We rent survey equipment, and customers keep asking for an electric drone that takes off and lands vertically but flies its survey lines as an aeroplane. Farms, quarries and pipeline crews have no runway. It has to carry up to 10 kg of their own sensor, in a box up to 150 x 140 x 120 mm that looks straight down, and fly at least 45 minutes with that load. A stabilised zoom camera stays on board as well. It should turn round without end, look from 15 degrees above the horizon to straight down, and keep the picture level in a 30 degree bank.

Two people drive it out in a van. Nothing packed may be longer than 2.1 m, and it should be ready in 15 minutes. Assembled, it may span 4 m. Ready to fly without the sensor it must stay under 32 kg. Our chargers and field kit are 44.4 V. It lands on mown grass and gravel, sees dust and the odd shower, and gets set down hard by people who don't own it. Our depot must be able to change a wing, a leg, a servo or a motor without glue. The crew also needs a way to cut all the motors from outside before they reach in.

We want 120 a year and would like to build each one for about €15,000, with the tooling paid off in the first year. How you make it and who supplies it is up to you.

The designer's answer:

**What 42 kg asks for**

The limits add up to 32 kg plus 10 kg, so I size everything at 42 kg, or 412 N. My load cases are hover with reserve for gusts, a 3 g pull on the wing, and a landing at 3 g downward and 1 g forward.

A tilting-rotor aircraft needs fewer motors, but its tilt joints carry the whole aircraft and would live in quarry dust. A tail-sitter has no such joints, but stands badly on grass in wind. I choose four fixed lift rotors and a separate pusher. The price is about 2.7 kg of lift drives that do nothing in cruise.

Each lift rotor is 610 mm across and gives about 155 N at 6,500 rpm and 4.6 N m, still to be confirmed on a thrust stand. Four give 1.5 times 412 N. Hover takes 104 N each on average, so 4.6 x 104/155 = 3.1 N m. The balance point lies 30 mm ahead of the rotors' middle, so the front pair needs 5% more: just over the 3.2 rated, for a few minutes, and well under the 4.8 peak. Direct drive is enough, so there is no gearbox to wear.

The rotors lean 6 degrees outward. That costs half a percent of lift. A newton of thrust then yaws the aircraft by 0.587 x sin 6° = 0.061 N m, on top of 0.030 N m from propeller drag. With the chosen directions of rotation the two add up.

**Wing, pusher and battery**

The wing spans 3.62 m and has about 1.11 m² of area. With an assumed maximum lift coefficient of 1.3 it stalls near 22 m/s at 42 kg, so I plan to cruise at 27. If lift is ten times drag, the pusher delivers 41 N x 27 m/s = 1.1 kW. At 70% propeller efficiency that is 1.6 kW at the shaft, or 2.2 N m at 7,000 rpm, against 2.5 rated. A propeller in the nose would sit in front of the camera and the airspeed probe, so it goes behind.

Four packs of 22.2 V and 30 Ah, two in series and two in parallel, give 44.4 V and 2.66 kWh. I use 80% and take off 0.4 kWh for three minutes of hover. At 1.85 kW that leaves about 55 minutes.

The packs lie forward, and the payload bay sits 34 mm ahead of the rotors' middle, close to the balance point. With the two swapped, a 10 kg sensor would shift the balance by about 50 mm. The bay's opening is 174 x 162 mm, with about 142 mm of height under the power leads. The sensor rides on a 6 mm plywood plate with four screws.

**Booms and tail**

Two booms 1,200 mm apart carry the lift rotors fore and aft of the wing, with over 90 mm between blade and leading edge in plan. Inside each boom run two 20 x 10 x 1 mm carbon box tubes. The worst section is at the rear wing bolt: 155 N x 524 mm from the rotor plus 50 N x 1,057 mm from the tail makes 134 N m. Over 556 mm³ that is 240 MPa. Pultruded carbon takes several times that; the glued joints need a proof load.

Separate fins and a tailplane would need more surfaces and servos. An inverted V ties the booms together and steers with two. Carried to a point it would stand 600 mm high; a flat bridge stops it at 447.

Each of the four control surfaces has one servo rated at 1.5 N m. An aileron needs about 446 Pa x 0.04 m² x 0.06 m x 0.3 = 0.3 N m at 27 m/s.

**Coming apart for the van**

The wing splits at the fuselage and just outside the booms. Its panels slide onto two carbon tubes. At the fuselage joint the 30/26 mm main tube stands alone, with a section modulus of 1,155 mm³. Half the lift, acting about 0.78 m out, makes 206 N x 0.647 m = 133 N m, or 115 MPa per g and 346 MPa at 3 g. Two rotors at full thrust make 125 MPa. I ignore the rear tube and the booms' weight, which both help; a proof load has to confirm the 3 g.

Thumb screws hold the inner panels and one M4 screw locks each outer panel. The tail plugs onto both booms by cones and knurled rings. Power and signal plugs mate as the pieces slide together, so no lead is left hanging. The booms and propellers stay on the inner panels. With its blades parked lengthwise, a boom is 1.90 m long; the main wing tube with its noses is 1.83 m.

**Skins at 120 a year**

Carbon and glass laminate would be lighter and stiffer, but each aircraft has 32 skins, and laying up 3,840 a year by hand doesn't fit €15,000. I form them from polycarbonate sheet, 0.85 to 1.1 mm thick, trim them on a router and bond the halves, with glass tape inside the main seams. The shapes must release from a hollow tool, so they split along their widest line.

Sheet that thin needs a skeleton. Most frames, ribs and spars are laser-cut birch plywood with tabs and half laps that locate them while the glue sets. Square carbon rods edge the outer wing's spar. Pieces shaped by two curved surfaces, such as pylons, wing tips and tail corners, are sintered nylon, which needs no mould. Aluminium goes where screws, bearings, heat or concentrated loads call for it.

**Hard landings**

Each leg is one bent strip of 6061 aluminium, 42 x 6.35 mm at the root, held by two screws. At 3 g, shared evenly by four feet, it takes 309 N about 176 mm out from the knee: 54 N m over 282 mm³, or 193 MPa. The rear pair carries 57% of the weight, which makes 220 MPa there. A leg yields near 440 N, and I would rather replace a strip than a fuselage. Nylon blocks over the legs pass the load up the fuselage's sides through bonded ears.

**The camera ball**

Two axes would let the horizon tilt in every turn, so there are three: endless pan through a slip ring, 40 degrees of roll each way, and tilt from 25 up to 110 down. Half a kilogram that is 5 mm out of balance asks for 0.025 N m; the direct motors are rated at 0.15. The ball hangs on four gel mounts, and its arm has about 7 mm to sway sideways in the collar.

**Current, assembly and service**

Hover at 42 kg takes 4 x 3.1 N m at 5,300 rpm, or 6.9 kW at the shafts. With losses that is about 190 A, so each pair of packs gives 95 A through its 200 A fuse. The lift motors' current runs in cable through 180 A plugs. A small board makes only 5 V and 12 V, and feeds the servo regulator and the payload through fuses of their own.

The frames are glued into a keel, which goes into the lower shell, and the upper shell closes over it. Wings, booms and tail are built likewise. Motors, servos and controllers go in from outside with screws. In the field the battery plugs go in last, with the stop button pressed, and then the top hatches close.

**Check against the brief**

- Payload: the box fits, 150 x 140 x 120 mm in 174 x 162 x 142, and lift is 1.5 times weight by calculation; thrust to be tested.
- 45 minutes: about 55 calculated on assumed drag; to be tested.
- Under 32 kg: the budget is 25 kg, but polycarbonate skins may bring it to about 29; to be weighed.
- 4 m span: met, 3.62 m. 2.1 m packed: met, 1.90 m.
- 15 minutes for two people: to be tested.
- Camera: met ahead and straight to the sides in level flight. Behind that, a whip antenna on the right and the legs cross the view. Missed looking aft, where the belly hides what is more than about 5 degrees above the horizon. In a 30 degree bank the picture stays level, but toward the low wing the boom begins to hide the view about 13 degrees below the horizon, and the tilt ends at 5 below. A question for the buyer: is this view aft and in turns good enough? A freer one takes a ball hung well below the belly, on longer and heavier legs, and for turns a tilt that reaches 30 + 15 = 45 degrees up. How low the ball must hang, and what those legs weigh, has to be worked out first; the model has neither the lower ball nor the wider tilt.
- 44.4 V: met in the aircraft, by 2 x 22.2 V. The buyer's chargers can't take a single 22.2 V pack; they need a lead that joins two in series and keeps them balanced, which isn't in the model yet.
- Motor cut from outside: met, by a button on top of the nose. On the fuselage's left side it would be only about 160 mm from the left front rotor's disc, with that disc in the hand's way. On the nose it is 605 mm beside and 140 mm ahead of each front rotor's middle, so 621 mm away. Less 305 for the blade and 15 for the button's head, that leaves 300 mm on either side. The crew comes from straight ahead and reaches only 305 − 140 = 165 mm past the discs' front edges. A bead of silicone under the button's collar must keep rain out; the model doesn't have it yet.
- Repairs without glue: met for wing panels, legs, servos and motors. A servo comes out with screws, and its lead parts at a plug on the frame beside it; without that plug it would have to be spliced. A cracked fuselage is a bonding job.
- Hard landings: to be tested. The legs hold 3 g only if all four feet share it; on two feet they bend. The full 3 g on one side would put 3 x 412 N x 0.57 = 704 N on a rear leg. Aircraft rules ask less of a one-sided landing, only each leg's load from a level one: 704/2 = 352 N, against 440. Beyond 440 N the strips bend, and the test must show that they do so before the fuselage breaks. The 1 g forward is missing from these sums. It loads the front pair more and twists the strips, so I have to work it out before release and thicken them if they yield.
- Grass and gravel: to be tested. An upright pusher blade clears the ground by only 285 − 267 = 18 mm, so the controller must park it level for take-off and landing. The camera ball clears it by 285 − 168 − 76 = 41 mm, less what the legs flex. How far they do so in a hard landing is still to be calculated; if stones or stubble can then reach the ball, the legs must grow.
- Dust and showers: to be tested. The lift motors are open, with drains below them, and the ball relies on narrow gaps.
- €15,000: not costed, and neither is the tooling that the first 120 aircraft must pay off; both need suppliers' prices before release. Formed skins, laser-cut plywood, mould-free nylon and stock carbon tubes serve it.

design.py (build123d, millimetres) builds the pieces and their assembly, and ends with product, the parts list, where each made piece names the folder of its shop programs. Its other words: bodies: what moves as one, the first standing still; joins: how the copies of a body hold; joints: a tree, each at 0 in the pose drawn; loops: pins that close a linkage; cables: drawn only; order: each copy with the way it comes from, and how far; show: about six seconds of the product at work; carries: the load of its use; yearly: how many are made in a year; spec: the ratings, loads, sizes and flows of such a product; drives: what moves each axis; tools: tool points with their payload; balances: it walks, flies, swims or balances. Part 1 of 5:

FILE: design.py
"""Electric twin-boom VTOL survey drone: four lift rotors, a pusher, an inverted-V tail and a three-axis ball camera."""

import functools
import math
from bisect import bisect
from itertools import accumulate

from build123d import *

# x points forward, y to the left wing. Of each pair, the right copy (hand -1) comes first.

HANDS = (-1, 1)
RIM = 0.09  # half of the bond line between two half skins
BOND = 0.18  # bond line between a skin and what lies in it
LEAN = 0.04  # draft of a full section at its rim
PLY, THICK_PLY, THIN_PLY = 4, 6, 3
PRINT_WALL = 1.2
SUNK_HEAD_D, NUT_PLATE_D = 6.72, 14  # ISO 10642 M3; bond-on M4 and M5 nut plates
TAPE_WIDTH, TAPE_T, NOSE_LAP = 14, 0.3, 4  # glass tape inside the seams; how far it reaches behind a leading edge

# ---- Fuselage. Its origin lies on the line from nose to pusher, midway between the rotors.
HULL_HEIGHT = 285
HULL_WALL, COAMING_WALL = 1.1, 0.9
HULL_ROWS = (  # x, half width, height, depth, fullness above, fullness below
    (-520, 43, 46, 43, 2.2, 2.2), (-450, 63, 62, 57, 2.4, 2.6), (-350, 87, 88, 77, 2.6, 3.0), (-250, 106, 115, 94, 2.7, 3.1),
    (-150, 121, 135, 103, 2.8, 3.2), (50, 136, 151, 106, 2.8, 3.3), (230, 139, 158, 102, 2.8, 3.3), (380, 131, 154, 97, 2.8, 3.3),
    (520, 110, 135, 86, 2.6, 3.1), (650, 76, 98, 63, 2.3, 2.6), (740, 43, 53, 37, 2.1, 2.2), (770, 26, 30, 24, 2, 2), (790, 12, 12, 12, 2, 2))
TAIL_X, NOSE_X = HULL_ROWS[0][0], HULL_ROWS[-1][0]
FRONT_HATCH = ((188, 92, 25), (320, 112, 500), (490, 104, 400), (612, 72, 140), (670, 24, 30))  # corners in plan: x, y, radius
REAR_HATCH = ((-342, 62, 30), (-260, 88, 300), (-130, 96, 800), (112, 92, 25))
FRONT_WINDOW = ((222, 93, 4), (320, 104, 500), (490, 96, 400), (604, 65, 100), (636, 38, 12))  # in the coaming
REAR_WINDOW = ((-306, 65, 12), (-260, 80, 200), (-130, 88, 800), (78, 85, 12))
COAMING_WAIST, COAMING_LAP, COAMING_FOOT_Z, HATCH_GAP = (160, 93, 300), 7, 66, 0.6
FRONT_HATCH_SCREWS = ((208, -76), (208, 76), (653, 0))
REAR_HATCH_SCREWS = ((94, -74), (94, 74), (-323, -48), (-323, 48))
FIREWALL_X, TAIL_FRAME_X, REAR_FRAME_X, MAIN_FRAME_X, FRONT_FRAME_X = -513, -362, -79, 158, 462  # rear faces
MOUNT_T, MOUNT_PCD, FIREWALL_BORE, HULL_TAPE_XS = 3.04, 75, 58, (-496, 745)  # the pusher's plate comes off rearward with its motor
WEB_Y, WEB_TAB_ZS, FLOOR_Z, FLOOR_END, FLOOR_TONGUE, BAY_TOP = 93, (-40, 82), -72, -220, 70, 62  # battery box
TAB, TAB_PLAY, STOP_TAB_Y, DECK_TAB_YS, NOSE_TAB_Y = 20, 0.3, 45, (62, 82), 34  # tabs and their slots
NOSE_DECK_Z, NOSE_DECK_END, CABLE_YS, CABLE_Z, DECK_HOLE = -44, 702, (112, 112, 100), 14, (-262, 78)
ANTENNAS = ((478, -18, 6), (-262, -36, 23))  # on the right side: x, z, swing to the rear
FRONT_KNUCKLE, REAR_KNUCKLE = 90, 75
NOSE_TIP_LENGTH, PITOT_D, PITOT_LENGTH = 8, 8, 52
NOSE_NECK_D, NOSE_NECK_Z, NOSE_FLARE_D, NOSE_FLARE_Z = 20.8, -0.4, 33.4, -10  # the tip's flared spigot is shut in by the two shells, and bedded in thickened epoxy
NOSE_SPIGOT_LENGTH, NOSE_SPIGOT_WALL, NOSE_FLOOR_D, NOSE_FLOOR_Z = 14, 1.4, 19, -1  # it is hollow from behind
NIPPLE_D, NIPPLES = 1.8, ((1.5, 24), (-1.5, 20))  # total and static pressure: y, length; both pass the core of the M6 thread
KNOB_D, KNOB_H = 14, 5  # of the hatch screws
PUCK_X, PUCK_Z, PUCK_SEAT_D, PUCK_HOLE_D = -392, 85, 40, 6  # the satellite antenna on the tail cone
BUTTON_X, BUTTON_D, BUTTON_COLLAR, BUTTON_DEEP = 712, 16, 20, 28  # the stop button on top of the nose, reached from ahead, clear of the blades
BUTTON_THREAD, BUTTON_PANEL, BUTTON_HEAD, BUTTON_RISE, BUTTON_BLOCK, BUTTON_TAB_Y = 9.5, 2, (30, 14), 27, (8.8, 17.8), 6.66  # from its data sheet

# ---- Payload bay. The payload is strapped or screwed to a plate, which goes in from below.
BAY_X, BAY_SIZE, PAYLOAD_PLATE, PORT_D = 34, (174, 162), (202, 160), 50
PAYLOAD_SCREWS, PAYLOAD_GRID, PAYLOAD_STRAP_X, PAYLOAD_STRAP_Y = (188, 120), (100, 80), 50, 70
BELLY_HATCH, BELLY_SCREWS = ((-97, 92, 14), (156, 92, 14)), ((-88, -55), (-88, 55), (147, -55), (147, 55))

LEG_XS, LEG_Z = (315, -185), -86
LEG_T, LEG_R, LEG_ANGLE = 6.35, 20, 53
LEG_ROOT_Y, LEG_KNEE_Y, LEG_FOOT, LEG_WIDTH, LEG_FOOT_WIDTH = 18, 66, 16, 42, 31
LEG_SCREW_YS, LEG_WINDOW_Y, GEAR_BLOCK_SIZE = (27, 45), 98, (50, 136)
GEAR_EAR_TOP, GEAR_EAR_T, GEAR_EAR_GAP = -14, 1.5, 1  # the blocks' ears rise along the sides, clear of the floor's edges
GEAR_WALL, GEAR_EAR_BOND = 3, 0.5  # a block sits on the belly, and its ears stand off the sides by a thick line of elastic polyurethane
LEG_PLATE = (18, 36, 7.94)  # tapped, above the gear block

# ---- Wing. A plan is two stations (y, leading edge, trailing edge), the thickness and the camber.
INCIDENCE, BOOM_RISE, WING_RISE = 1.5, 40, 46
ROOT_Y, BREAK_Y, TIP_Y, HALF_SPAN = 133, 645, 1700, 1812
INNER_WING = ((0, 272, -150), (BREAK_Y, 180, -185), 0.135, 0.025)
OUTER_WING = ((BREAK_Y, 180, -185), (TIP_Y, -5, -185), 0.135, 0.025)
WING_WALL, EDGE_HEIGHT, SKIN_ROOT_Y, ROOT_GAP = 1, 1.4, 92, 0.9
JOINER_Z, JOINER_LENGTHS = 6, (1810, 1770)  # the main joiner finds its sleeve first
JOINER_NOSE, JOINER_LEAD, STOPPER_LENGTH = 10, 3, 7  # tapered noses on the joiners; stoppers in the outer sleeves
JOINERS = ((70, 30, 26, 32), (-45, 16, 13, 18))  # main and rear: x, tube outside, tube bore, sleeve outside
JOINER_PLAY, JOINER_END_PLAY = 0.15, 0.2  # the sleeves are bonded with the waxed joiners in them, which line them up
POWER_X, POWER_Z, POWER_SIZE, SIGNAL_X, SIGNAL_D, SOCKET_LENGTH, PLUG_LENGTH = 16, 9, (36, 18), -22, 14, 24, 20  # connectors
EAR_PITCH, EAR_SIZE, EAR_T, SOCKET_SEAT = 50, (58, 12), 2, 7  # the power connectors' flange, and how far it lies behind a socket's mouth
POLE_D, POLE_PITCH, SHOULDER_D, SHOULDER_BORE = 7, 16, 17, 18  # their contacts; the shoulder of the signal connectors
HAND_SCREW_X, HAND_SCREW_LENGTH, SPACER_D, SPACER_BORE = 108, 55, 8, 5
LOCK_X, TONGUE_WIDTH, TONGUE_T, TONGUE_PLAY, LOCK_SEAT_Z = 122, 16, 4.76, 0.6, 26
INNER_RIB_YS, OUTER_RIB_YS, SLEEVE_RIB_T = (225, 315, 405, 495), (772, 896, 1190, 1310, 1430, 1555), 3.04
MAIN_SPAR, LAP_Z = ((46, BREAK_Y + THICK_PLY + 0.2), (-52, 1678)), 5  # x, y of its ends; where it laps the ribs
SPAR_CAP, SPAR_CAP_LENGTH, SPAR_CAP_INSET = 4, 1028, 0.35  # square carbon rods along both edges of the spar
SPIGOT_LENGTH, TIP_SCREW_XS = 16, (-28, -90)  # spigots of tips, pods and corners in the skins
SPAR_LAP, LAP_WEB_T = 26, 4  # the tail's spars reach into pods and corners, and are bonded along a web there

# ---- Control surfaces and their servos
FLAP_CHORD, FLAP_R, FLAP_WALL, FLAP_EDGE = 60, 9, 0.85, 1.2
FLAP_TUBE_D, FLAP_TUBE_BORE, BUSH_HOLE_D, PIN_HOLE_D, PIN_SEAT_D = 16, 15, 4.8, 3.3, 3.2  # the tube in the nose and the bonded hinge parts
SHROUD, REAR_SPAR_GAP, FLAP_END_GAP, CAP_FLANGE, CAP_PLUG = 5, 11, 1.25, 2, 10  # skin and spar ahead of the hinge; ends
PIN_DEPTH, ROD_SEAT_Y, ROD_SCREW_LENGTH = 6, -15, 10  # ailerons turn on two pins, ruddervators on a rod that draws out under the pod
AILERON_Y, AILERON_SERVO_Y = 1040, 1150
RUDDERVATOR_SERVO_Y = 185
AILERON_TRAVEL, RUDDERVATOR_TRAVEL = 20, 25
LINK_LENGTH, HORN_LENGTH, BALL_D = 72, 24, 4.8
SERVO_L, SERVO_W, SERVO_T, SERVO_AXIS_X, SERVO_AXIS_Z, SERVO_LUG_X = 35.5, 32.5, 15, -8, 8.5, 21.5
ARM_Y, ARM_T, LINK_Y, BALL_FLAT, LUG_T = -20, 2.5, -25.5, 1.9, 2  # y from the servo's middle, toward the root
COVER_L, COVER_W, COVER_T, COVER_SCREW_PITCH, FRAME_LAP = 58, 58, 1, 48, 6
SERVO_PLUG, SERVO_PLUG_AT = (7, 12, 6), (31.4, -28.5, 2.5)  # stands on the servo frame, beside the servo's opening

# ---- Booms. Their origin lies on the tail tube's axis.
BOOM_Y, ROTOR_X, BOOM_WALL, TUBE_D = 600, 587, 1.1, 35
NECK = (TUBE_D / 2 + BOOM_WALL + BOND,) * 3
BOOM_ROWS = (
    (-790, *NECK, 2, 2), (-700, *NECK, 2, 2), (-655, 29, 26, 22, 2.1, 2.8), (-600, 44, 37, 23, 2.3, 3), (-530, 44, 39, 23, 2.4, 3.2),
    (-350, 39, 35, 23, 2.4, 3.2), (-75, 37, 26, 26, 2.4, 3.2), (158, 37, 26, 26, 2.4, 3.2), (280, 38, 34, 29, 2.4, 3.2), (480, 42, 35, 29, 2.4, 3.2),
    (570, 45, 35, 29, 2.4, 3.2), (632, 42, 33, 28, 2.4, 3), (665, 30, 22, 21, 2.2, 2.5), (685, 15, 11, 11, 2, 2), (692, 6, 5, 5, 2, 2))
PYLON_ROWS = ((-73, 25, 45, 5, 3, 2), (-30, 30, 45, 5, 3, 2), (175, 30, 45, 5, 3, 2), (218, 28, 45, 5, 3, 2), (256, 22, 35, 5, 2.6, 2))
SADDLE_T, SADDLE_POST, SADDLE_HOLE_Y, FORMER_HOLE_Z, COOLER_GAP, MOTOR_SLOT_INSET = 6, 15, 11.5, -4, 0.15, 15
LONGERON_SIZE, LONGERON_WALL, LONGERON_AT = (10, 20), 1, (23.5, -3)  # two carbon box tubes carry rotors and tail to the saddles
FORK_PRONG, FORK_T, FORK_SPIGOT, FORK_BORE, FORK_FLOOR, FORK_HOLE_D, FORK_PLAY, FORK_LEAD = 40, 8, 45, 28, 3, 12, 0.1, 0.8  # joins them to the tail tube
BOOM_BOLT_XS, BOOM_RIB_WIDTH, BOOM_RIB_XS, BOLT_SEAT_Z, BOOM_NUT_Z, BOOM_SOCKET_Z = (145, -63), 28, (156, -74), 10, 12, -8
DOWEL_D, DOWEL_BORE, DOWEL_FLANGE, BOOM_TAPE_XS = 8, 5.3, (12, 2), (-585, 625)  # sleeves that locate the boom
DOWEL_GAP, PYLON_PAINT = 0.5, 0.04  # the dowels end short of the nut plates, so that the bolts, at 1 N m, draw the pylon tight onto the wing
CANT, SEAT_Z, SEAT_T, SEAT_REACH, SEAT_WIDTH, SEAT_TAB, MOTOR_WELL_D = 6, 14, 4.76, 46, 38, 30, 84
CONTROLLER_X, PUSHER_CONTROLLER_X = 430, -435
CONTROLLER_SIZE, COOLER_SIZE, COOLER_SCREW_X, CONTROLLER_SCREW_X, CONTROLLER_SOCKET = (84, 34, 20), (128, 42, 1.52), 56, 30, 8

# ---- Motors and propellers
LIFT_MOTOR, PUSH_MOTOR = (76, 38, 24), (66, 50, 12)  # diameter, height, stator teeth
MOTOR_PCD, MOTOR_BASE_T, PROP_PCD, MOTOR_SHAFT_D = 32, 6, 23, 12
TOOTH_SHARE = 0.37  # a stator tooth's width, as a share of its pitch at the air gap
LIFT_PROP_R, LIFT_PITCH, LIFT_HUB_T, CLAMP_T = 305, 241, 10, 1.9
PUSH_PROP_R, PUSH_PITCH, PUSH_HUB_T = 267, 330, 16
PUSH_BLADE = ((0.04, 24, 0.34), (0.15, 34, 0.17), (0.28, 52, 0.11), (0.43, 52, 0.09), (0.65, 41, 0.08), (0.85, 29, 0.08), (0.96, 17, 0.09), (1, 8, 0.14))  # share of the radius, chord, thickness
LIFT_BLADE = ((0.04, 24, 0.34), (0.15, 36, 0.17), (0.28, 58, 0.11), (0.43, 61, 0.09), (0.65, 51, 0.08), (0.85, 38, 0.08), (0.96, 27, 0.08), (1, 16, 0.1))
LIFT_RPM = 6500
ROTOR_ANGLES, SPINS, PUSHER_ANGLE = (52, -14, 82, -23), (1, -1, -1, 1), 36  # right front and rear, left front and rear

# ---- Tail. A panel's y runs from the pod's axis up its slope.
TAIL_SLOPE, TAIL_LENGTH, TAIL_WALL = 45, 632, 0.85
POD_STUB, CORNER_REACH, CORNER_R = 34, 28, 40
TAIL_PANEL = ((0, -1056, -1310), (TAIL_LENGTH - CORNER_REACH, -1078, -1310), 0.125, 0)
TAIL_BRIDGE = ((0, -1078, -1310), (1, -1078, -1310), 0.125, 0)
BRIDGE_SCREW_X = -1215
TAIL_SPAR_X, TAIL_RIB_Y = -1118, 350
POD_D, POD_FRONT, POD_REAR, POD_DOME = 37, -1046, -1357, 32
TUBE_BORE, TUBE_REAR = 32, -978
COUPLING_X = -1008  # where socket and spigot meet
SOCKET_D, SOCKET_REACH, COUPLING_THREAD, COUPLING_PITCH, THREAD_LENGTH, SOCKET_CHAMFER = 38, 80, 40, 1.5, 20, 1
CONE_D, CONE_TIP_D, CONE_LENGTH, CONE_PLAY = 29, 25, 16, 0.04
FLANGE_D, FLANGE_T, SPIGOT_D, SHANK_D, SHANK_LENGTH, SPIGOT_BORE = 37.6, 4, 34, 31, 50, 28
RING_D, RING_LIP, RING_REACH, RING_GUIDE_D = 44, 10, 32, 40.5  # the ring is finely knurled
BRAKE_BORE, BRAKE_CORD, GROOVE_D, GROOVE_Z, GROOVE_WIDTH, LAND_END = 37, 2, 37, 24, 2.7, 28.5  # a greased O-ring, squeezed by an eighth, keeps the ring from shaking loose
TUBE_PLAY, PLUG_PLAY, RING_PLAY = 0.075, 0.05, 0.15  # a side

# ---- Gimbal: x is the line of sight, y the tilt axis.
BALL_X, BALL_Z, BALL_R, BALL_WALL = 551, -168, 76, 1.6
PAN_ANGLE, TILT_ANGLE, ROLL_TRAVEL, TILT_TRAVEL = -90, 9, 40, (-25, 110)
DRUM_HALF, DRUM_SIDE, CHEEK_GAP, WINDOW_D, WINDOW_X = 41.5, 3, 1, 56, 67.5
GIMBAL_MOTOR_D, GIMBAL_MOTOR_H, GIMBAL_BORE, GROMMET_HOLE_D, STATOR_PCD, ROTOR_PCD = 40, 18, 8, 10, 30, 20
YOKE_R, YOKE_FLAT, YOKE_T, YOKE_WIDTH, YOKE_GROOVE = 78.5, 77.5, 5, 26, (4, 3)
YOKE_ANGLE, YOKE_SCREW_ANGLE, YOKE_SCREW_Z, YOKE_SEAT = 48, 43, 8, 4.5
LUG_R, LUG_D, LUG_LENGTH, STOP_SPARE = 53, 6, 4, 2  # the drum's lug meets a stop so many degrees past each end of its travel
PAN_ARM_R, PAN_ARM_T, PAN_ARM_WIDTH, ARM_SLANT = 79.5, 8, 28, 36
ARM_GROOVE, ARM_WEB_X, ARM_WEB_T, ARM_FLANGE_T, ARM_FILLET = (10, 6), -22, 5, 4, 6.5  # inside the collar and behind the ball
COLLAR_D, COLLAR_BORE, COLLAR_Z = 124, 100, -90  # the bore leaves the arm room to sway on the gel mounts
DAMPER_PITCH, DAMPER_H, GIMBAL_PLATE_T, CHEEK_PCD = 76, 10, 1.9, 53
SLIP_FLANGE_D, SLIP_FLANGE_T, SLIP_SCREWS = 22, 2, ((-8.5, 0), (8.5, 0))  # the slip ring stays on the ball when that comes off
LID_R, LID_SCREW_R, LID_SCREW_ANGLES, CAMERA_SCREWS = 60.8, 55, (60, 120, 240, 300), ((-30, -18), (-30, 18), (24, 0))
CAMERA_SIZE, CAMERA_X, LENS_D, LENS_X, CONTROLLER_BOARD = (76, 50, 56), -6, 46, 55, (30, 40, 5)
BEARING_BORE, BEARING_RACE, BEARING_D, BEARING_T = 12, 14.9, 21, 5  # 6801
CUP_D, CUP_FLOOR, CUP_BORE, CUP_PLAY = 24, 1.5, 18.5, 0.3  # the idler bearing's seat

# ---- Batteries and avionics. The packs lie so far forward that the aircraft balances 30 ahead of the rotors' middle; the payload bay is at that point.
PACK_SIZE, PACK_X, PACK_Y, STRAP_XS, STRAP_WIDTH, STRAP_T = (208, 90, 62), 252, 45, (238, 270), 25, 1.5
PACK_LOOP, PACK_LIFT_X = (22, 20, 44), 331  # a pack is pulled forward by its loop to where it lifts out
END_STOP_SIZE, END_STOP_SCREWS, STOP_SCREW_LENGTH = (34, 60, 84), ((18, -16), (18, 16)), 14
STOP_PAD_T, STOP_PAD_GAP = 6, 4  # foam, free and as squeezed
DOCK_Y, DOCK_ZS, FUSE_Y, FUSE_Z, FUSE_H, LEAD_Z = 32, (80, 106), 74, 96, 18, 73  # on the main frame; the heavy leads run under the wing's sleeves
SWITCH_X, SWITCH_SIZE, SWITCH_SCREWS, SWITCH_STUDS, STUD_H = -128, (70, 80, 22), (40, 96), (44, 40), 12
DECK_WINDOW = (-146, 120, 114)  # x, length, width
TRAY_T, TRAY_CORNERS, TRAY_SCREWS = 2, ((-300, 52), (-240, 76), (-88, 76)), ((-98, -67), (-98, 67), (-288, -46), (-288, 46))
BOARD_X, BOARD_SIZE, BOARD_HOLES, STANDOFF_H = -142, (100, 100, 1.6), (90, 90), 8
BOARD_PLUGS = {  # in the board's own plan
    "autopilot": (-44, -28), "backup": (-44, 0), "gimbal": (-44, 20), "radio": (-44, 33), "supply": (42, 0), "servos": (42, 27), "payload": (42, -27)}
PILOT_AT, PILOT_SIZE, PILOT_PAD_T = (-221, 0), (46, 90, 28), 6
RECEIVER_AT, RECEIVER_SIZE, REGULATOR_AT, REGULATOR_SIZE = (-150, -63), (40, 24, 11), (-150, 63), (60, 24, 14)
RADIO_AT, RADIO_SIZE, RADIO_HOLES = (-274, 0), (46, 70, 18), (36, 60)
GNSS_D, GNSS_H, FRONT_GNSS_X, AIRSPEED_X, AIRSPEED_SIZE = 48, 16, 636, 682, (20, 18, 10)
HARNESS_PLUG, GIMBAL_PLUG_AT = (26, 18, 8), (500, -62)

# ---- What follows from these
HULL = Pos(0, 0, HULL_HEIGHT)
AIR = HULL * Rot(0, -INCIDENCE, 0) * Pos(0, 0, BOOM_RISE)
WING = AIR * Pos(0, 0, WING_RISE)
WING_IN_HULL = HULL.inverse() * WING
BOOM = {hand: AIR * Pos(0, hand * BOOM_Y, 0) for hand in HANDS}
TAIL = {hand: BOOM[hand] * Rot(-hand * TAIL_SLOPE, 0, 0) for hand in HANDS}
BRIDGE = AIR * Pos(0, 0, TAIL_LENGTH * math.sin(math.radians(TAIL_SLOPE)))
BRIDGE_HALF = BOOM_Y - TAIL_LENGTH * math.cos(math.radians(TAIL_SLOPE)) - CORNER_REACH
PANEL_END = TAIL_LENGTH - CORNER_REACH
WING_HINGE_X, TAIL_HINGE_X = OUTER_WING[0][2] + FLAP_CHORD, TAIL_PANEL[0][2] + FLAP_CHORD
COAMING_INSET = HULL_WALL + BOND
UNDER_COAMING = COAMING_INSET + COAMING_WALL + BOND
FLOOR_TOP = FLOOR_Z + PLY
PACK_FRONT = PACK_X + PACK_SIZE[0] / 2
STOP_X = PACK_X - PACK_SIZE[0] / 2 - PLY
PACK_PLACES = [(hand * PACK_Y, FLOOR_TOP + (layer + 0.5) * PACK_SIZE[2]) for hand in HANDS for layer in (0, 1)]
FORMER_XS = [x + step for x in (ROTOR_X, -ROTOR_X) for step in (SEAT_REACH, -SEAT_REACH - PLY)]
LONGERON_LENGTH, FLAP_TUBE_SETBACK = 2 * (ROTOR_X + SEAT_REACH + PLY), CAP_FLANGE + 0.5
TUBE_FRONT = -LONGERON_LENGTH // 2 - FORK_T
SLEEVE_LENGTHS = [length // 2 + JOINER_NOSE + STOPPER_LENGTH - BREAK_Y for length in JOINER_LENGTHS]
ROOT_SEAT = ROOT_Y - WEB_Y
DOWEL_LENGTH = WING_RISE + BOOM_NUT_Z - BOLT_SEAT_Z - DOWEL_GAP
ROD_LENGTH = PANEL_END + PIN_DEPTH - ROD_SEAT_Y
UNDER_TAPE = TAPE_T + BOND
BALL = HULL * Pos(BALL_X, 0, BALL_Z)
PAN = BALL * Rot(0, 0, PAN_ANGLE)
TILT = PAN * Rot(0, TILT_ANGLE, 0)
PAN_MOTOR_Z = NOSE_DECK_Z + PLY + DAMPER_H - BALL_Z
ROLL_MOTOR_X = -(YOKE_FLAT + YOKE_T + GIMBAL_MOTOR_H)
TILT_MOTOR_Y = DRUM_HALF + GIMBAL_MOTOR_H
LOW, HIGH = (Align.CENTER, Align.CENTER, Align.MIN), (Align.CENTER, Align.CENTER, Align.MAX)
FLIP = Rot(180, 0, 0)
CUT = Mode.SUBTRACT


# ---- Rounded bodies: fuselage, booms and pylons are lofted through their rows


@functools.cache
def blend(rows, x):
    """The row at x, on curves that never overshoot the given rows and run on straight past the ends."""
    rates = [[(v - u) / (b[0] - a[0]) for u, v in zip(a, b)] for a, b in zip(rows, rows[1:])]
    slopes = [rates[0], *([2 * p * q / (p + q) if p * q > 0 else 0 for p, q in zip(a, b)] for a, b in zip(rates, rates[1:])), rates[-1]]
    k = min(max(bisect([row[0] for row in rows], x) - 1, 0), len(rows) - 2)
    step = rows[k + 1][0] - rows[k][0]
    t = (x - rows[k][0]) / step
    if not 0 <= t <= 1:
        return [u + rate * t * step for u, rate in zip(rows[k], rates[k])]
    return [(1 + 2 * t) * (1 - t) ** 2 * a + t * (1 - t) ** 2 * step * p + t * t * (3 - 2 * t) * b + t * t * (t - 1) * step * q
            for a, b, p, q in zip(rows[k], rows[k + 1], slopes[k], slopes[k + 1])]


def sounding(rows, x, y, z):
    """How deep a point lies under the body's surface, and the way out."""
    def level(x, y, rise):
        _, half, above, below, full_above, full_below = blend(rows, x)
        high, n = (above, full_above) if z >= 0 else (below, full_below)
        return ((abs(y) / (half - LEAN * (n - 2) * min(rise, high))) ** n + (rise / high) ** n) ** (1 / n)

    e, rise = 0.01, abs(z)
    here = level(x, y, rise)
    out = ((level(x + e, y, rise) - level(x - e, y, rise)) / 2, (level(x, y + e, rise) - level(x, y - e, rise)) / 2, math.copysign(level(x, y, rise + e) - here, z))
    size = math.hypot(*out)
    return (1 - here) * e / size, tuple(v / size for v in out)


def reach(rows, start, way, inset=0):
    """Where a ray from inside the body comes to inset under its surface."""
    near, far = 0, 200 / math.hypot(*way)
    for _ in range(19):
        middle = (near + far) / 2
        point = tuple(s + w * middle for s, w in zip(start, way))
        near, far = (middle, far) if sounding(rows, *point)[0] > inset else (near, middle)
    return point


def on_skin(rows, start, way):
    """A place on the surface, z pointing out and x forward."""
    point = reach(rows, start, way)
    out = Vector(sounding(rows, *point)[1])
    return Plane(point, Vector(1, 0, 0) - out * out.X, out).location


def under_skin(rows, place, inset, radius):
    """The place of a flat disc that lies against the inside of the skin, z pointing in."""
    rim = [(place * Pos(radius * math.cos(k * math.pi / 4), radius * math.sin(k * math.pi / 4), -inset)).position for k in range(8)]
    return place * Pos(0, 0, min(sounding(rows, *p)[0] for p in rim) - 2 * inset) * FLIP


def arch(rows, x, side, inset=0, count=12):
    """Points (y, z) of the half section above (side 1) or below (-1), from left to right."""
    row = blend(rows, x)
    turns = [k * math.pi / 2 / count for k in range(count + 1)]
    left = [reach(rows, (x, 0, side * RIM), (0, row[1] * math.cos(t), side * row[2 if side > 0 else 3] * math.sin(t)), inset)[1:] for t in turns]
    return left + [(-y, z) for y, z in left[-2::-1]]


def curve(points):
    return Edge.make_spline([Vector(p) for p in points], parameters=list(range(len(points))))


def lines(*corners):
    return [Edge.make_line(p, q) for p, q in zip(corners, corners[1:])]


def half_wire(points, side, skirt):
    """A half section through 3D points, closed along its rim, or by a drafted skirt beyond it."""
    a, b = Vector(points[0]), Vector(points[-1])
    out, drop = (a - b).normalized() * (0.07 * skirt), Vector(0, 0, -side * skirt)
    return Wire([curve(points), *(lines(b, Vector(b.X, b.Y, a.Z) - out + drop, a + out + drop, a) if skirt else lines(b, a))])


def stations(rows, x0, x1):
    """Places for the sections of a loft; they stand closer where the shape changes fast."""
    fine = [blend(rows, x0 + (x1 - x0) * k / 800) for k in range(801)]
    run = [0, *accumulate(math.hypot(b[0] - a[0], 3 * (b[1] - a[1]), 3 * (b[2] - a[2])) for a, b in zip(fine, fine[1:]))]
    count = max(round(run[-1] / (14 + max(row[1] for row in rows) / 8)), 6)
    marks = [(run[-1] * k / count, bisect(run, run[-1] * k / count) - 1) for k in range(count)]
    return [*(x0 + (x1 - x0) * (n + (mark - run[n]) / (run[n + 1] - run[n])) / 800 for mark, n in marks), x1]


def half_body(rows, side, x0, x1, inset=0, skirt=0):
    """The upper or lower half of a solid body from x0 to x1."""
    return Solid.make_loft([half_wire([(x, y, z) for y, z in arch(rows, x, side, inset)], side, skirt) for x in stations(rows, x0, x1)])


def half_shell(rows, side, x0, x1, wall, inset=0):
    """The same as a thin skin, open at both ends."""
    def section(x):
        outer, inner = ([(x, y, z) for y, z in arch(rows, x, side, depth)] for depth in (inset, inset + wall))
        return Wire([curve(outer), *lines(outer[-1], inner[-1]), curve(inner[::-1]), *lines(inner[0], outer[0])])

    return Solid.make_loft([section(x) for x in stations(rows, x0, x1)])


def flank(rows, x, z, inset):
    """The half width at z above or below the seam, whichever is less."""
    return min(reach(rows, (x, 0, side * z), (0, 1, 0), inset)[1] for side in (1, -1))


def make_seam_tape(rows, xs, wall):
    """Laps the seam of two half shells from inside; turned over, it serves the other side."""
    def section(x):
        outer, inner = ([(x, flank(rows, x, k * TAPE_WIDTH / 4, wall + BOND + depth), k * TAPE_WIDTH / 4) for k in range(-2, 3)] for depth in (0, TAPE_T))
        return Wire([curve(outer), *lines(outer[-1], inner[-1]), curve(inner[::-1]), *lines(inner[0], outer[0])])

    return Solid.make_loft([section(x) for x in stations(rows, *xs)])


def hoop(rows, x, thickness, inset, taped=True):
    """The outline (y, z) of a plate that stands across the body from x on, inset under the surface and notched for the seam tapes."""
    halves = [[min(pair, key=lambda p: math.hypot(*p)) for pair in zip(arch(rows, x, side, inset), arch(rows, x + thickness, side, inset))] for side in (1, -1)]
    with BuildSketch() as outline:
        with BuildLine():
            for points in halves:
                Spline(*[(y, z * (abs(z) > 1.5 * RIM)) for y, z in points[1:-1]])
            for k, j in ((1, 0), (-2, -1)):
                Polyline(halves[0][k], (min(halves[0][j][0], halves[1][j][0], key=abs), 0), halves[1][k])
        make_face()
        if taped:
            with GridLocations(2 * min(flank(rows, x + step, TAPE_WIDTH / 2, inset + UNDER_TAPE) for step in (0, thickness)) + 10, 1, 2, 1):
                Rectangle(10, TAPE_WIDTH + 2 * TAB_PLAY, mode=CUT)
    return outline.sketch


def plan(corners, grow=0):
    """A symmetric outline in plan, from the rounded corners of its left half."""
    ring = [*corners, *[(x, -y, r) for x, y, r in corners[::-1]]]
    with BuildSketch() as outline:
        with BuildLine():
            FilletPolyline(*[p[:2] for p in ring[::-1]], radius=[p[2] for p in ring[::-1]], close=True)
        make_face()
        if grow:
            offset(amount=grow)
    return outline.sketch


def square(pcd):
    """Four places on a circle, set diagonally."""
    return [(a * pcd / math.sqrt(8), b * pcd / math.sqrt(8)) for a, b in ((1, 1), (-1, 1), (-1, -1), (1, -1))]


# ---- Aerofoils: NACA four-digit sections with a blunt trailing edge


def edges_at(wing, y):
    (y0, lead0, trail0), (y1, lead1, trail1) = wing[:2]
    f = (y - y0) / (y1 - y0)
    return lead0 + f * (lead1 - lead0), trail0 + f * (trail1 - trail0)


def foil_point(wing, edges, side, t, inset=0):
    """The point (x, z) at share t of the chord on the upper or lower surface, inset under it."""
    chord = edges[0] - edges[1]

    def rise(t):
        thickness = 5 * (0.2969 * math.sqrt(t) - 0.126 * t - 0.3516 * t**2 + 0.2843 * t**3 - 0.1036 * t**4)
        camber = (0.8 * t - t * t) / 0.16 if t < 0.4 else (0.2 + 0.8 * t - t * t) / 0.36
        return chord * (wing[2] * thickness + side * wing[3] * camber) + (EDGE_HEIGHT - RIM) * t + RIM

    slope = math.atan2(rise(t + 1e-6) - rise(t), chord * 1e-6) if t > 1e-9 else math.pi / 2
    return edges[0] - t * chord + inset * (t**8 - math.sin(slope) * (1 - t**8)), side * (rise(t) - inset * math.cos(slope))


def foil(wing, edges, side, inset=0, front=None, back=None):
    """Points along one surface from nose to tail, or between x = front and x = back."""
    first, last = (math.sqrt(t if x is None else (edges[0] - x) / (edges[0] - edges[1])) for x, t in ((front, 0), (back, 1)))
    return [foil_point(wing, edges, side, (first + (last - first) * k / 20) ** 2, inset) for k in range(21)]


def foil_z(wing, y, x, side, inset=0):
    lead, trail = edges = edges_at(wing, y)
    t = (lead - x) / (lead - trail)
    return foil_point(wing, edges, side, t + (foil_point(wing, edges, side, t, inset)[0] - x) / (lead - trail), inset)[1]


def half_wing(wing, side, y0, y1, inset=0, skirt=0):
    return Solid.make_loft([half_wire([(x, y, z) for x, z in foil(wing, edges_at(wing, y), side, inset)], side, skirt) for y in (y0, y1)])


def foil_face(wing, edges, inset=0, front=None, back=None):
    """A whole section in the plane: x along the chord, y up."""
    upper, lower = (foil(wing, edges, side, inset, front, back) for side in (1, -1))
    if front is None:
        curves = [curve([*upper[:0:-1], (upper[0][0], 0), *lower[1:]])]
    else:
        curves = [curve(upper[::-1]), *lines(upper[0], lower[0]), curve(lower)]
    return Face(Wire([*curves, *lines(lower[-1], upper[-1])]))


def across(y):
    """The plane of a rib: it faces -y."""
    return Plane.XZ.offset(-y)


# ---- Fuselage skin

HATCH_SCREWS = [on_skin(HULL_ROWS, (x, y, 0), (0, 0, 1)) for x, y in FRONT_HATCH_SCREWS + REAR_HATCH_SCREWS]
ANTENNA_PLACES = [on_skin(HULL_ROWS, (x, 0, z), (0, -1, 0)) for x, z, _ in ANTENNAS]
BELLY_HATCH_SCREWS = [on_skin(HULL_ROWS, (x, y, -1), (0, 0, -1)) for x, y in BELLY_SCREWS]
PORT = on_skin(HULL_ROWS, (BAY_X, 0, -1), (0, 0, -1))
BUTTON = on_skin(HULL_ROWS, (BUTTON_X, 0, 0), (0, 0, 1))
HULL_COOLER = on_skin(HULL_ROWS, (PUSHER_CONTROLLER_X, 0, -1), (0, 0, -1))
BOOM_COOLERS = [on_skin(BOOM_ROWS, (x, 0, -1), (0, 0, -1)) for x in (CONTROLLER_X, -CONTROLLER_X)]


def cooler_screws(cooler):
    return [cooler * Pos(x, 0, 0) for x in (-COOLER_SCREW_X, COOLER_SCREW_X)]


def in_hull(x, z=JOINER_Z):
    """A point of the wing's section as (x, z) of the fuselage."""
    point = (WING_IN_HULL * Pos(x, 0, z)).position
    return point.X, point.Z


# Holes (x and z in the wing, diameter) for the two sleeves, the hand screw and the socket
SHELL_PASSES = (*((x, JOINER_Z, d + 0.5) for x, _, _, d in JOINERS), (HAND_SCREW_X, JOINER_Z, 9), (POWER_X, POWER_Z, POWER_SIZE[0] + 1))
WEB_PASSES = (*((x, JOINER_Z, d + 0.2) for x, _, _, d in JOINERS), (HAND_SCREW_X, JOINER_Z, 4.5))
EARS = [(end * EAR_PITCH / 2, 0) for end in HANDS]


def wing_passes(passes):
    with BuildSketch() as holes:
        for x, z, d in passes:
            with Locations(in_hull(x, z)):
                Circle(d / 2)
    return holes.sketch


def power_holes(screw_d=3.4):
    """The oblong hole that a power connector sits in, and those for its two screws."""
    with BuildSketch() as holes:
        SlotOverall(*[side + TAB_PLAY for side in POWER_SIZE])
        with Locations(*EARS):
            Circle(screw_d / 2)
    return holes.sketch


def hatch_openings():
    return plan(FRONT_HATCH, HATCH_GAP) + plan(REAR_HATCH, HATCH_GAP)


def make_upper_shell():
    with BuildPart() as shell:
        add(half_shell(HULL_ROWS, 1, TAIL_X, NOSE_X, HULL_WALL))
        extrude(hatch_openings(), 200, dir=(0, 0, 1), mode=CUT)
        extrude(Plane.XZ * wing_passes(SHELL_PASSES), 200, both=True, mode=CUT)
        with Locations((PUCK_X, 0, PUCK_Z)):
            Cylinder(PUCK_HOLE_D / 2, 20, align=HIGH, mode=CUT)
        with Locations(BUTTON):
            Cylinder((BUTTON_D + 0.2) / 2, 10, mode=CUT)
    return shell.part


def belly_openings():
    with BuildSketch() as openings:
        with Locations((BALL_X, 0)):
            Circle(COLLAR_BORE / 2)
        with Locations(*[(x, hand * (LEG_ROOT_Y - 4 + LEG_WINDOW_Y) / 2) for x in LEG_XS for hand in HANDS]):
            RectangleRounded(LEG_WIDTH + 3, LEG_WINDOW_Y - LEG_ROOT_Y + 4, 5)
        with Locations((PUSHER_CONTROLLER_X + 1, 0)):
            RectangleRounded(CONTROLLER_SIZE[0] + 8, CONTROLLER_SIZE[1] + 4, 5)
        with Locations((BAY_X, 0)):
            RectangleRounded(PAYLOAD_PLATE[0] + 4, PAYLOAD_PLATE[1] + 4, 8)
    return openings.sketch


def make_lower_shell():
    with BuildPart() as shell:
        add(half_shell(HULL_ROWS, -1, TAIL_X, NOSE_X, HULL_WALL))
        extrude(belly_openings(), 200, dir=(0, 0, -1), mode=CUT)
        for places, d in ((ANTENNA_PLACES, 6.5), (cooler_screws(HULL_COOLER) + BELLY_HATCH_SCREWS, 4.5)):
            with Locations(*places):
                Cylinder(d / 2, 10, mode=CUT)
    return shell.part


def coaming_outline():
    return plan((*REAR_HATCH[:-1], COAMING_WAIST, *FRONT_HATCH[1:]), COAMING_LAP)


def hull_patch(outline, inset, wall, screws, side=1):
    """The part of the fuselage's upper or lower skin over an outline in plan, with its screw holes."""
    box = outline.bounding_box()
    x0, x1 = round(box.min.X) - 12, round(box.max.X) + 12
    with BuildPart() as patch:
        add(half_shell(HULL_ROWS, side, x0, x1, wall, inset))
        extrude(outline, 200, dir=(0, 0, side), mode=Mode.INTERSECT)
        with Locations(*screws):
            Cylinder(4.5 / 2, 14, mode=CUT)
    return patch.part


def make_front_hatch():
    return hull_patch(plan(FRONT_HATCH), 0, HULL_WALL, HATCH_SCREWS[:len(FRONT_HATCH_SCREWS)])


def make_rear_hatch():
    return hull_patch(plan(REAR_HATCH), 0, HULL_WALL, HATCH_SCREWS[len(FRONT_HATCH_SCREWS):])


def belly_hatch_outline():
    return plan(BELLY_HATCH) - Pos(BAY_X, 0) * Circle(PORT_D / 2)


def make_belly_hatch():  # laps the opening under the payload from outside
    return hull_patch(belly_hatch_outline(), -COAMING_WALL - BOND, COAMING_WALL, BELLY_HATCH_SCREWS, -1)


def make_puck_seat():
    with BuildPart() as seat:
        with Locations((PUCK_X, 0, PUCK_Z)):
            Cylinder(PUCK_SEAT_D / 2, 24, align=HIGH)
            Cylinder(PUCK_SEAT_D / 2 - 4, 24, align=HIGH, mode=CUT)
        add(half_body(HULL_ROWS, 1, PUCK_X - PUCK_SEAT_D, PUCK_X + PUCK_SEAT_D, -BOND), mode=CUT)
    return seat.part


def make_coaming():  # the ledge on which both hatches lie
    with BuildPart() as coaming:
        add(hull_patch(coaming_outline() - plan(FRONT_WINDOW) - plan(REAR_WINDOW), COAMING_INSET, COAMING_WALL, HATCH_SCREWS))
        split(bisect_by=Plane.XY.offset(COAMING_FOOT_Z))
    return coaming.part


def make_nose_tip():
    r, neck, flare, end = HULL_ROWS[-1][1], NOSE_NECK_D / 2, NOSE_FLARE_D / 2, -NOSE_SPIGOT_LENGTH
    bore = flare - NOSE_SPIGOT_WALL
    return turned((PITOT_D / 2 + 1, NOSE_TIP_LENGTH), (3, NOSE_TIP_LENGTH), (3, NOSE_FLOOR_Z), (NOSE_FLOOR_D / 2, NOSE_FLOOR_Z), (bore, NOSE_FLARE_Z), (bore, end),
                  (flare, end), (flare, NOSE_FLARE_Z), (neck, NOSE_NECK_Z), (neck, 0), (r, 0), (r, 0.5))


def make_turret_collar():
    with BuildPart() as collar:
        with BuildSketch(Plane.XY.offset(COLLAR_Z)), Locations((BALL_X, 0)):
            Circle(COLLAR_D / 2)
            Circle(COLLAR_BORE / 2 - 0.5, mode=CUT)
        extrude(amount=45)
        with BuildSketch(Plane.XY.offset(COLLAR_Z + 2.5)), Locations((BALL_X, 0)):
            Circle(COLLAR_D / 2 - 2.5)
            Circle(COLLAR_BORE / 2 + 2, mode=CUT)
        extrude(amount=45, mode=CUT)
        add(half_body(HULL_ROWS, -1, BALL_X - COLLAR_D, BALL_X + COLLAR_D, -BOND), mode=CUT)
    return collar.part


def leg_run():
    """Length of the leg's straight blade between its two bends."""
    a = math.radians(LEG_ANGLE)
    return (HULL_HEIGHT + LEG_Z - LEG_T - (2 * LEG_R + LEG_T) * (1 - math.cos(a))) / math.sin(a)


def make_leg():
    a, mid = math.radians(LEG_ANGLE), LEG_R + LEG_T / 2
    turn, down = Vector(mid * math.sin(a), -mid * (1 - math.cos(a))), Vector(math.cos(a), -math.sin(a))
    root, knee = Vector(LEG_ROOT_Y, -LEG_T / 2), Vector(LEG_KNEE_Y, -LEG_T / 2)
    hip = knee + turn
    ankle = hip + down * leg_run()
    heel = ankle + turn
    with BuildPart() as leg:
        with BuildSketch(Plane.YZ):
            with BuildLine():
                Line(root, knee)
                TangentArc(knee, hip, tangent=(1, 0))
                Line(hip, ankle)
                TangentArc(ankle, heel, tangent=down)
                Line(heel, heel + (LEG_FOOT, 0))
            trace(line_width=LEG_T)
        extrude(amount=LEG_WIDTH / 2, both=True)
        with BuildSketch(Plane((0, hip.X, hip.Y), (0, down.X, down.Y), (0, -down.Y, down.X))):
            for side in HANDS:
                Polygon(*[(u, side * v / 2) for u, v in ((0, LEG_WIDTH), (leg_run(), LEG_FOOT_WIDTH), (leg_run() + 60, LEG_FOOT_WIDTH), (leg_run() + 60, 60), (0, 60))][::side], align=None)
        extrude(amount=40, both=True, mode=CUT)
        with Locations(*[(0, y) for y in LEG_SCREW_YS]):
            Hole(5.5 / 2)
    return leg.part


# ---- Wing skins


def wing_skin(wing, side, y0, y1, wall):
    def section(y):
        outer, inner = ([Vector(x, y, z) for x, z in foil(wing, edges_at(wing, y), side, inset)] for inset in (0, wall))
        tail = [outer[-1], *(Vector(p.X, y, side * RIM) for p in (outer[-1], inner[-1])), inner[-1]]
        return Wire([curve(outer), *lines(*tail), curve(inner[::-1]), *lines(inner[0], outer[0])])

    return Solid.make_loft([section(y0), section(y1)], ruled=True)


def make_nose_tape(wing, wall, y0, y1, hand=1):
    """Laps the seam of a leading edge from inside."""
    def bow(y, inset):
        edges = edges_at(wing, y)
        upper, lower = (foil(wing, edges, side, inset, back=edges[0] - NOSE_LAP)[4::4] for side in (1, -1))
        return [Vector(x, hand * y, z) for x, z in (*upper[::-1], (edges[0] - inset, 0), *lower)]

    def section(y):
        outer, inner = bow(y, wall + BOND), bow(y, wall + BOND + TAPE_T)
        return Wire([curve(outer), *lines(outer[-1], inner[-1]), curve(inner[::-1]), *lines(inner[0], outer[0])])

    return Solid.make_loft([section(y0), section(y1)], ruled=True)


def under_foil(wing, x, y):
    """A place on the lower surface, z pointing out."""
    at, ahead, beside = (Vector(x + u, y + v, foil_z(wing, y + v, x + u, -1)) for u, v in ((0, 0), (0.1, 0), (0, 0.1)))
    return Plane(at, ahead - at, (beside - at).cross(ahead - at)).location


def root_line(side):
    """Where an inner skin meets the fuselage, in plan, from nose to tail."""
    points = []
    for t in (0, 0.02, 0.07, 0.15, 0.27, 0.4, 0.55, 0.7, 0.85, 1):
        y = ROOT_Y
        for _ in range(4):
            x, z = foil_point(INNER_WING, edges_at(INNER_WING, y), side, t, WING_WALL * (side > 0))
            y = reach(HULL_ROWS, (in_hull(x, z)[0], 0, in_hull(x, z)[1]), (0, 1, 0), -ROOT_GAP)[1]
        points.append((x, y))
    return points


def inner_skin_cuts(side):
    line = root_line(side)
    (front, front_y), (back, back_y) = line[0], line[-1]
    with BuildSketch() as cuts:
        with BuildLine():
            Spline(*line)
            Polyline(line[-1], (back - 12, back_y), (back - 12, SKIN_ROOT_Y - 12), (front + 16, SKIN_ROOT_Y - 12), (front + 16, front_y + 6), line[0])
        make_face()
        with Locations(*[(x, BOOM_Y) for x in ([LOCK_X] if side > 0 else BOOM_BOLT_XS)]):
            Circle(4.5)
        if side < 0:
            with Locations((POWER_X, BOOM_Y)):
                SlotOverall(EAR_SIZE[0] + 4, POWER_SIZE[1] + 4)
    return cuts.sketch


def make_inner_skin(side, hand):
    with BuildPart() as skin:
        add(wing_skin(INNER_WING, side, SKIN_ROOT_Y, BREAK_Y - RIM, WING_WALL))
        extrude(inner_skin_cuts(side), 60, both=True, mode=CUT)
        if hand < 0:
            mirror(about=Plane.XZ, mode=Mode.REPLACE)
    return skin.part


def hinge_z(wing):
    """Height of a hinge line over the chord plane: on the camber line, at the middle of the surface."""
    return sum(foil_z(wing, (AILERON_Y + TIP_Y) / 2, wing[0][2] + FLAP_CHORD, side) for side in (1, -1)) / 2 if wing[3] else 0


def servo_bay(wing, y, wall):
    """The place of a servo frame on the inside of the lower skin, with the servo's axis one link ahead of the hinge."""
    hinge = wing[0][2] + FLAP_CHORD
    x = hinge + LINK_LENGTH
    for _ in range(5):
        z, ahead = (foil_z(wing, y, x + step, -1, wall + BOND) for step in (0, 1))
        bay = Pos(x, y, z) * Rot(0, -math.degrees(math.atan(ahead - z)), 0)
        axis = (bay * Pos(SERVO_AXIS_X, 0, SERVO_AXIS_Z)).position
        x += LINK_LENGTH - math.hypot(axis.X - hinge, axis.Z - hinge_z(wing))
    return bay


AILERON_BAY, RUDDERVATOR_BAY = servo_bay(OUTER_WING, AILERON_SERVO_Y, WING_WALL), servo_bay(TAIL_PANEL, RUDDERVATOR_SERVO_Y, TAIL_WALL)


def servo_window(bay):
    with BuildSketch() as window, Locations((bay.position.X, bay.position.Y)):
        RectangleRounded(COVER_L + 1, COVER_W + 1, 4.5)
    return window.sketch


def outer_skin_cuts(side):
    with BuildSketch() as cuts:
        with Locations((WING_HINGE_X + SHROUD, AILERON_Y - 2 * RIM)):
            RectangleRounded(FLAP_CHORD + 20, TIP_Y - AILERON_Y + 15, 3.5, align=(Align.MAX, Align.MIN))
        if side < 0:
            add(servo_window(AILERON_BAY))
    return cuts.sketch


TIP_SCREWS = [under_foil(OUTER_WING, x, TIP_Y - SPIGOT_LENGTH / 2) for x in TIP_SCREW_XS]


def on_side(place, hand):
    """A place of the left wing, or its mirror image in the right one."""
    plane = Plane(place)
    return Plane(*[Vector(v.X, hand * v.Y, v.Z) for v in (plane.origin, plane.x_dir, plane.z_dir)]).location


def make_outer_skin(side, hand):
    with BuildPart() as skin:
        add(wing_skin(OUTER_WING, side, BREAK_Y + RIM, TIP_Y - 2 * RIM, WING_WALL))
        extrude(outer_skin_cuts(side), 60, both=True, mode=CUT)
        if side < 0:
            with Locations(*TIP_SCREWS):
                Cylinder(3.2 / 2, 6, mode=CUT)
        if hand < 0:
            mirror(about=Plane.XZ, mode=Mode.REPLACE)
    return skin.part


def spigot_face(wing, y, inset):
    """The section of a spigot that enters the skins ahead of the rear spar."""
    edges = edges_at(wing, y)
    return foil_face(wing, edges, inset, edges[0] - 8 - 2 * inset, wing[0][2] + FLAP_CHORD + REAR_SPAR_GAP + THIN_PLY + inset)

def make_wing_tip(hand):
    def section(turn, inset=0):
        y, share = TIP_Y + (HALF_SPAN - TIP_Y) * math.sin(math.radians(turn)), math.cos(math.radians(turn))
        lead, trail = edges_at(OUTER_WING, y)
        edges = lead - 0.62 * (1 - share) * (lead - trail), trail + 0.38 * (1 - share) * (lead - trail)
        return across(y) * (foil_face(OUTER_WING, edges, inset, edges[0] - 8, edges[1] + 28) if inset else foil_face(OUTER_WING, edges))

    inset = WING_WALL + BOND
    with BuildPart() as tip:
        loft([section(turn) for turn in (0, 10, 20, 30, 40, 50, 60, 69, 77, 83)])
        loft([section(turn, PRINT_WALL) for turn in (4, 15, 26, 37, 48, 57, 65)], mode=CUT)
        extrude(across(TIP_Y) * spigot_face(OUTER_WING, TIP_Y, inset), SPIGOT_LENGTH, dir=(0, -1, 0))
        extrude(across(TIP_Y + 10) * spigot_face(OUTER_WING, TIP_Y, inset + PRINT_WALL), SPIGOT_LENGTH + 10, dir=(0, -1, 0), mode=CUT)
        with Locations(*[screw * Pos(0, 0, -inset - 0.5) for screw in TIP_SCREWS]):
            Cylinder(4, 9, align=HIGH)
        with Locations(*TIP_SCREWS):
            Cylinder(2.3 / 2, 12, align=HIGH, mode=CUT)
        with Locations(across(TIP_Y) * Pos(WING_HINGE_X, hinge_z(OUTER_WING))):
            Cylinder(PIN_HOLE_D / 2, PIN_DEPTH + 0.2, align=HIGH, mode=CUT)
        if hand < 0:
            mirror(about=Plane.XZ, mode=Mode.REPLACE)
    return tip.part


# ---- Control surfaces: ailerons and ruddervators share one section, with the hinge at its origin

AILERON_LENGTH = TIP_Y - AILERON_Y - 2 * FLAP_END_GAP
RUDDERVATOR_LENGTH = PANEL_END - POD_STUB - 2 * FLAP_END_GAP
FLAP_WEDGE = math.degrees(math.asin(FLAP_R / math.hypot(FLAP_CHORD, FLAP_EDGE)) - math.atan2(FLAP_EDGE, FLAP_CHORD))


def flap_section(inset=0, back=FLAP_CHORD):
    r, a = FLAP_R - inset, math.radians(FLAP_WEDGE)
    shoulder, tail = (-r * math.sin(a), r * math.cos(a)), (inset - back, (r - (back - inset) * math.sin(a)) / math.cos(a))
    with BuildSketch() as section:
        with BuildLine():
            ThreePointArc((shoulder[0], -shoulder[1]), (r, 0), shoulder)
            Polyline(shoulder, tail, (tail[0], -tail[1]), (shoulder[0], -shoulder[1]))
        make_face()
    return section.sketch


def make_flap_skin(length):
    with BuildPart() as skin:
        extrude(Plane.XZ * flap_section(), length / 2 - CAP_FLANGE - 2 * RIM, both=True)
        extrude(Plane.XZ * flap_section(FLAP_WALL), length, both=True, mode=CUT)
        split(bisect_by=Plane.XY.offset(RIM))
    return skin.part


def make_flap_cap():
    with BuildPart() as cap:
        extrude(flap_section(), CAP_FLANGE, dir=(0, 0, 1))
        with BuildSketch():
            add(flap_section(FLAP_WALL + BOND, FLAP_CHORD - 10))
            split(bisect_by=Plane.YZ.offset(-FLAP_R), keep=Keep.BOTTOM)
            Circle(FLAP_TUBE_BORE / 2 - 0.15)
            with Locations((-20, 0)):
                Rectangle(18, 6, mode=CUT)
        extrude(amount=CAP_FLANGE + CAP_PLUG, dir=(0, 0, 1))
        Cylinder(BUSH_HOLE_D / 2, 4.5, align=LOW, mode=CUT)
        Hole(PIN_HOLE_D / 2 + 0.2)
        with Locations((0, 0, CAP_FLANGE + CAP_PLUG)):
            Cone(1.5, FLAP_TUBE_BORE / 2 - 1.2, CAP_PLUG - 3, align=HIGH, mode=CUT)  # leads the hinge rod in
    return cap.part


def make_horn():
    a, r = math.radians(FLAP_WEDGE), FLAP_R + BOND
    sole = lambda x, lift=0: (x, -(r + lift + x * math.sin(a)) / math.cos(a))
    with BuildPart() as horn:
        with BuildSketch(Plane.XZ):
            Polygon(sole(-5), sole(-34), sole(-34, 1.5), sole(-5, 1.5), align=None)
        extrude(amount=9, both=True)
        with BuildSketch(Plane.XZ):
            Polygon(sole(-5, 1), sole(-30, 1), (-2, -HORN_LENGTH - 2.5), (3, -HORN_LENGTH + 1), align=None)
            with Locations((0, -HORN_LENGTH)):
                Circle(3.6)
                Circle(2.2 / 2, mode=CUT)
        extrude(amount=ARM_T / 2, both=True)
    return horn.part


# ---- Booms


def boom_openings(side):
    with BuildSketch() as openings:
        if side > 0:
            with Locations((ROTOR_X, 0), (-ROTOR_X, 0)):
                Circle(MOTOR_WELL_D / 2)
            with Locations((POWER_X, 0)):
                SlotOverall(*[side + 1 for side in POWER_SIZE])
        else:
            with Locations((CONTROLLER_X, 0), (-CONTROLLER_X, 0)):
                RectangleRounded(CONTROLLER_SIZE[0] + 4, CONTROLLER_SIZE[1] + 4, 4)
            with Locations(*[(x + u, v) for x in (ROTOR_X, -ROTOR_X) for u, v in square(MOTOR_PCD)]):
                SlotOverall(19, 9, rotation=90)  # drains, and the way to the motor's screws
        with Locations(*[(x, 0) for x in BOOM_BOLT_XS]):
            Circle(4.5 if side > 0 else 5.5)
    return openings.sketch


def make_boom_shell(side):
    x0, x1 = BOOM_ROWS[0][0], BOOM_ROWS[-1][0]
    with BuildPart() as shell:
        add(half_shell(BOOM_ROWS, side, x0 - 20, x1, BOOM_WALL))
        split(bisect_by=Plane.YZ.offset(x0))
        extrude(Face(half_wire([(x1, y, z) for y, z in arch(BOOM_ROWS, x1, side, BOOM_WALL / 2)], side, 0)), BOOM_WALL, dir=(-1, 0, 0))  # closes the nose
        extrude(boom_openings(side), 60, both=True, mode=CUT)
        if side < 0:
            with Locations(*[place for cooler in BOOM_COOLERS for place in cooler_screws(cooler)]):
                Cylinder(4.5 / 2, 10, mode=CUT)
    return shell.part


def make_pylon(hand):
    x0, x1 = PYLON_ROWS[0][0], PYLON_ROWS[-1][0]
    with BuildPart() as pylon:
        add(half_body(PYLON_ROWS, 1, x0, x1))
        add(half_body(BOOM_ROWS, 1, x0 - 30, x1 + 30, -BOND, 4), mode=CUT)
        with Locations((0, -BOOM_Y, WING_RISE)):
            add(half_wing(INNER_WING, -1, BOOM_Y - 50, BOOM_Y + 50, -PYLON_PAINT, 4), mode=CUT)
        with BuildSketch(Plane.XY.offset(WING_RISE + BOOM_SOCKET_Z - EAR_T)), Locations((POWER_X, 0)):
            SlotOverall(EAR_SIZE[0] + 2, POWER_SIZE[1] + 2)
        extrude(amount=-7)  # pad for the plug
        with BuildSketch():
            with Locations(*[(x, 0) for x in BOOM_BOLT_XS]):
                Circle(DOWEL_D / 2 + 0.15)
            with Locations((POWER_X, 0)):
                add(power_holes(2.3))
            for x, length, width in ((-35, 38, 42), (92, 88, 48), (166, 26, 43)):
                with Locations((x, 0)):
                    RectangleRounded(length, width, 8)
        extrude(amount=60, mode=CUT)
        add(half_body(PYLON_ROWS, 1, edges_at(INNER_WING, BOOM_Y)[0] + 8, x1 - 3, 2), mode=CUT)
        if hand < 0:
            mirror(about=Plane.XZ, mode=Mode.REPLACE)
    return pylon.part


# ---- Tail


def make_tail_skin(side, hand):
    """Outer (side 1) or inner skin of a sloping panel; it ends ahead of the ruddervator."""
    with BuildPart() as skin:
        add(wing_skin(TAIL_PANEL, side, POD_STUB + 2 * RIM, PANEL_END - 2 * RIM, TAIL_WALL))
        split(bisect_by=Plane.YZ.offset(TAIL_HINGE_X + SHROUD))
        if side < 0:
            extrude(servo_window(RUDDERVATOR_BAY), 60, both=True, mode=CUT)
        if hand > 0:
            mirror(about=Plane.XZ, mode=Mode.REPLACE)
    return skin.part


def bridge_screws():
    return [Pos(BRIDGE_SCREW_X, hand * (BRIDGE_HALF - SPIGOT_LENGTH / 2), foil_z(TAIL_BRIDGE, 0, BRIDGE_SCREW_X, -1)) * Rot(0, bridge_slope(), 0) * FLIP for hand in HANDS]


def bridge_slope():
    return math.degrees(math.atan(foil_z(TAIL_BRIDGE, 0, BRIDGE_SCREW_X + 0.5, 1) - foil_z(TAIL_BRIDGE, 0, BRIDGE_SCREW_X - 0.5, 1)))


def make_bridge_skin(side):
    with BuildPart() as skin:
        add(wing_skin(TAIL_BRIDGE, side, 2 * RIM - BRIDGE_HALF, BRIDGE_HALF - 2 * RIM, TAIL_WALL))
        if side < 0:
            with Locations(*bridge_screws()):
                Cylinder(3.2 / 2, 6, mode=CUT)
    return skin.part


def lap_web(wing, y):
    """The section of the web in a spigot that lies along the back of a tail spar."""
    with BuildSketch() as section:
        add(spigot_face(wing, y, TAIL_WALL + BOND))
        with Locations((TAIL_SPAR_X - THIN_PLY / 2 - BOND - LAP_WEB_T / 2, 0)):
            Rectangle(LAP_WEB_T, 60, mode=Mode.INTERSECT)
    return section.sketch
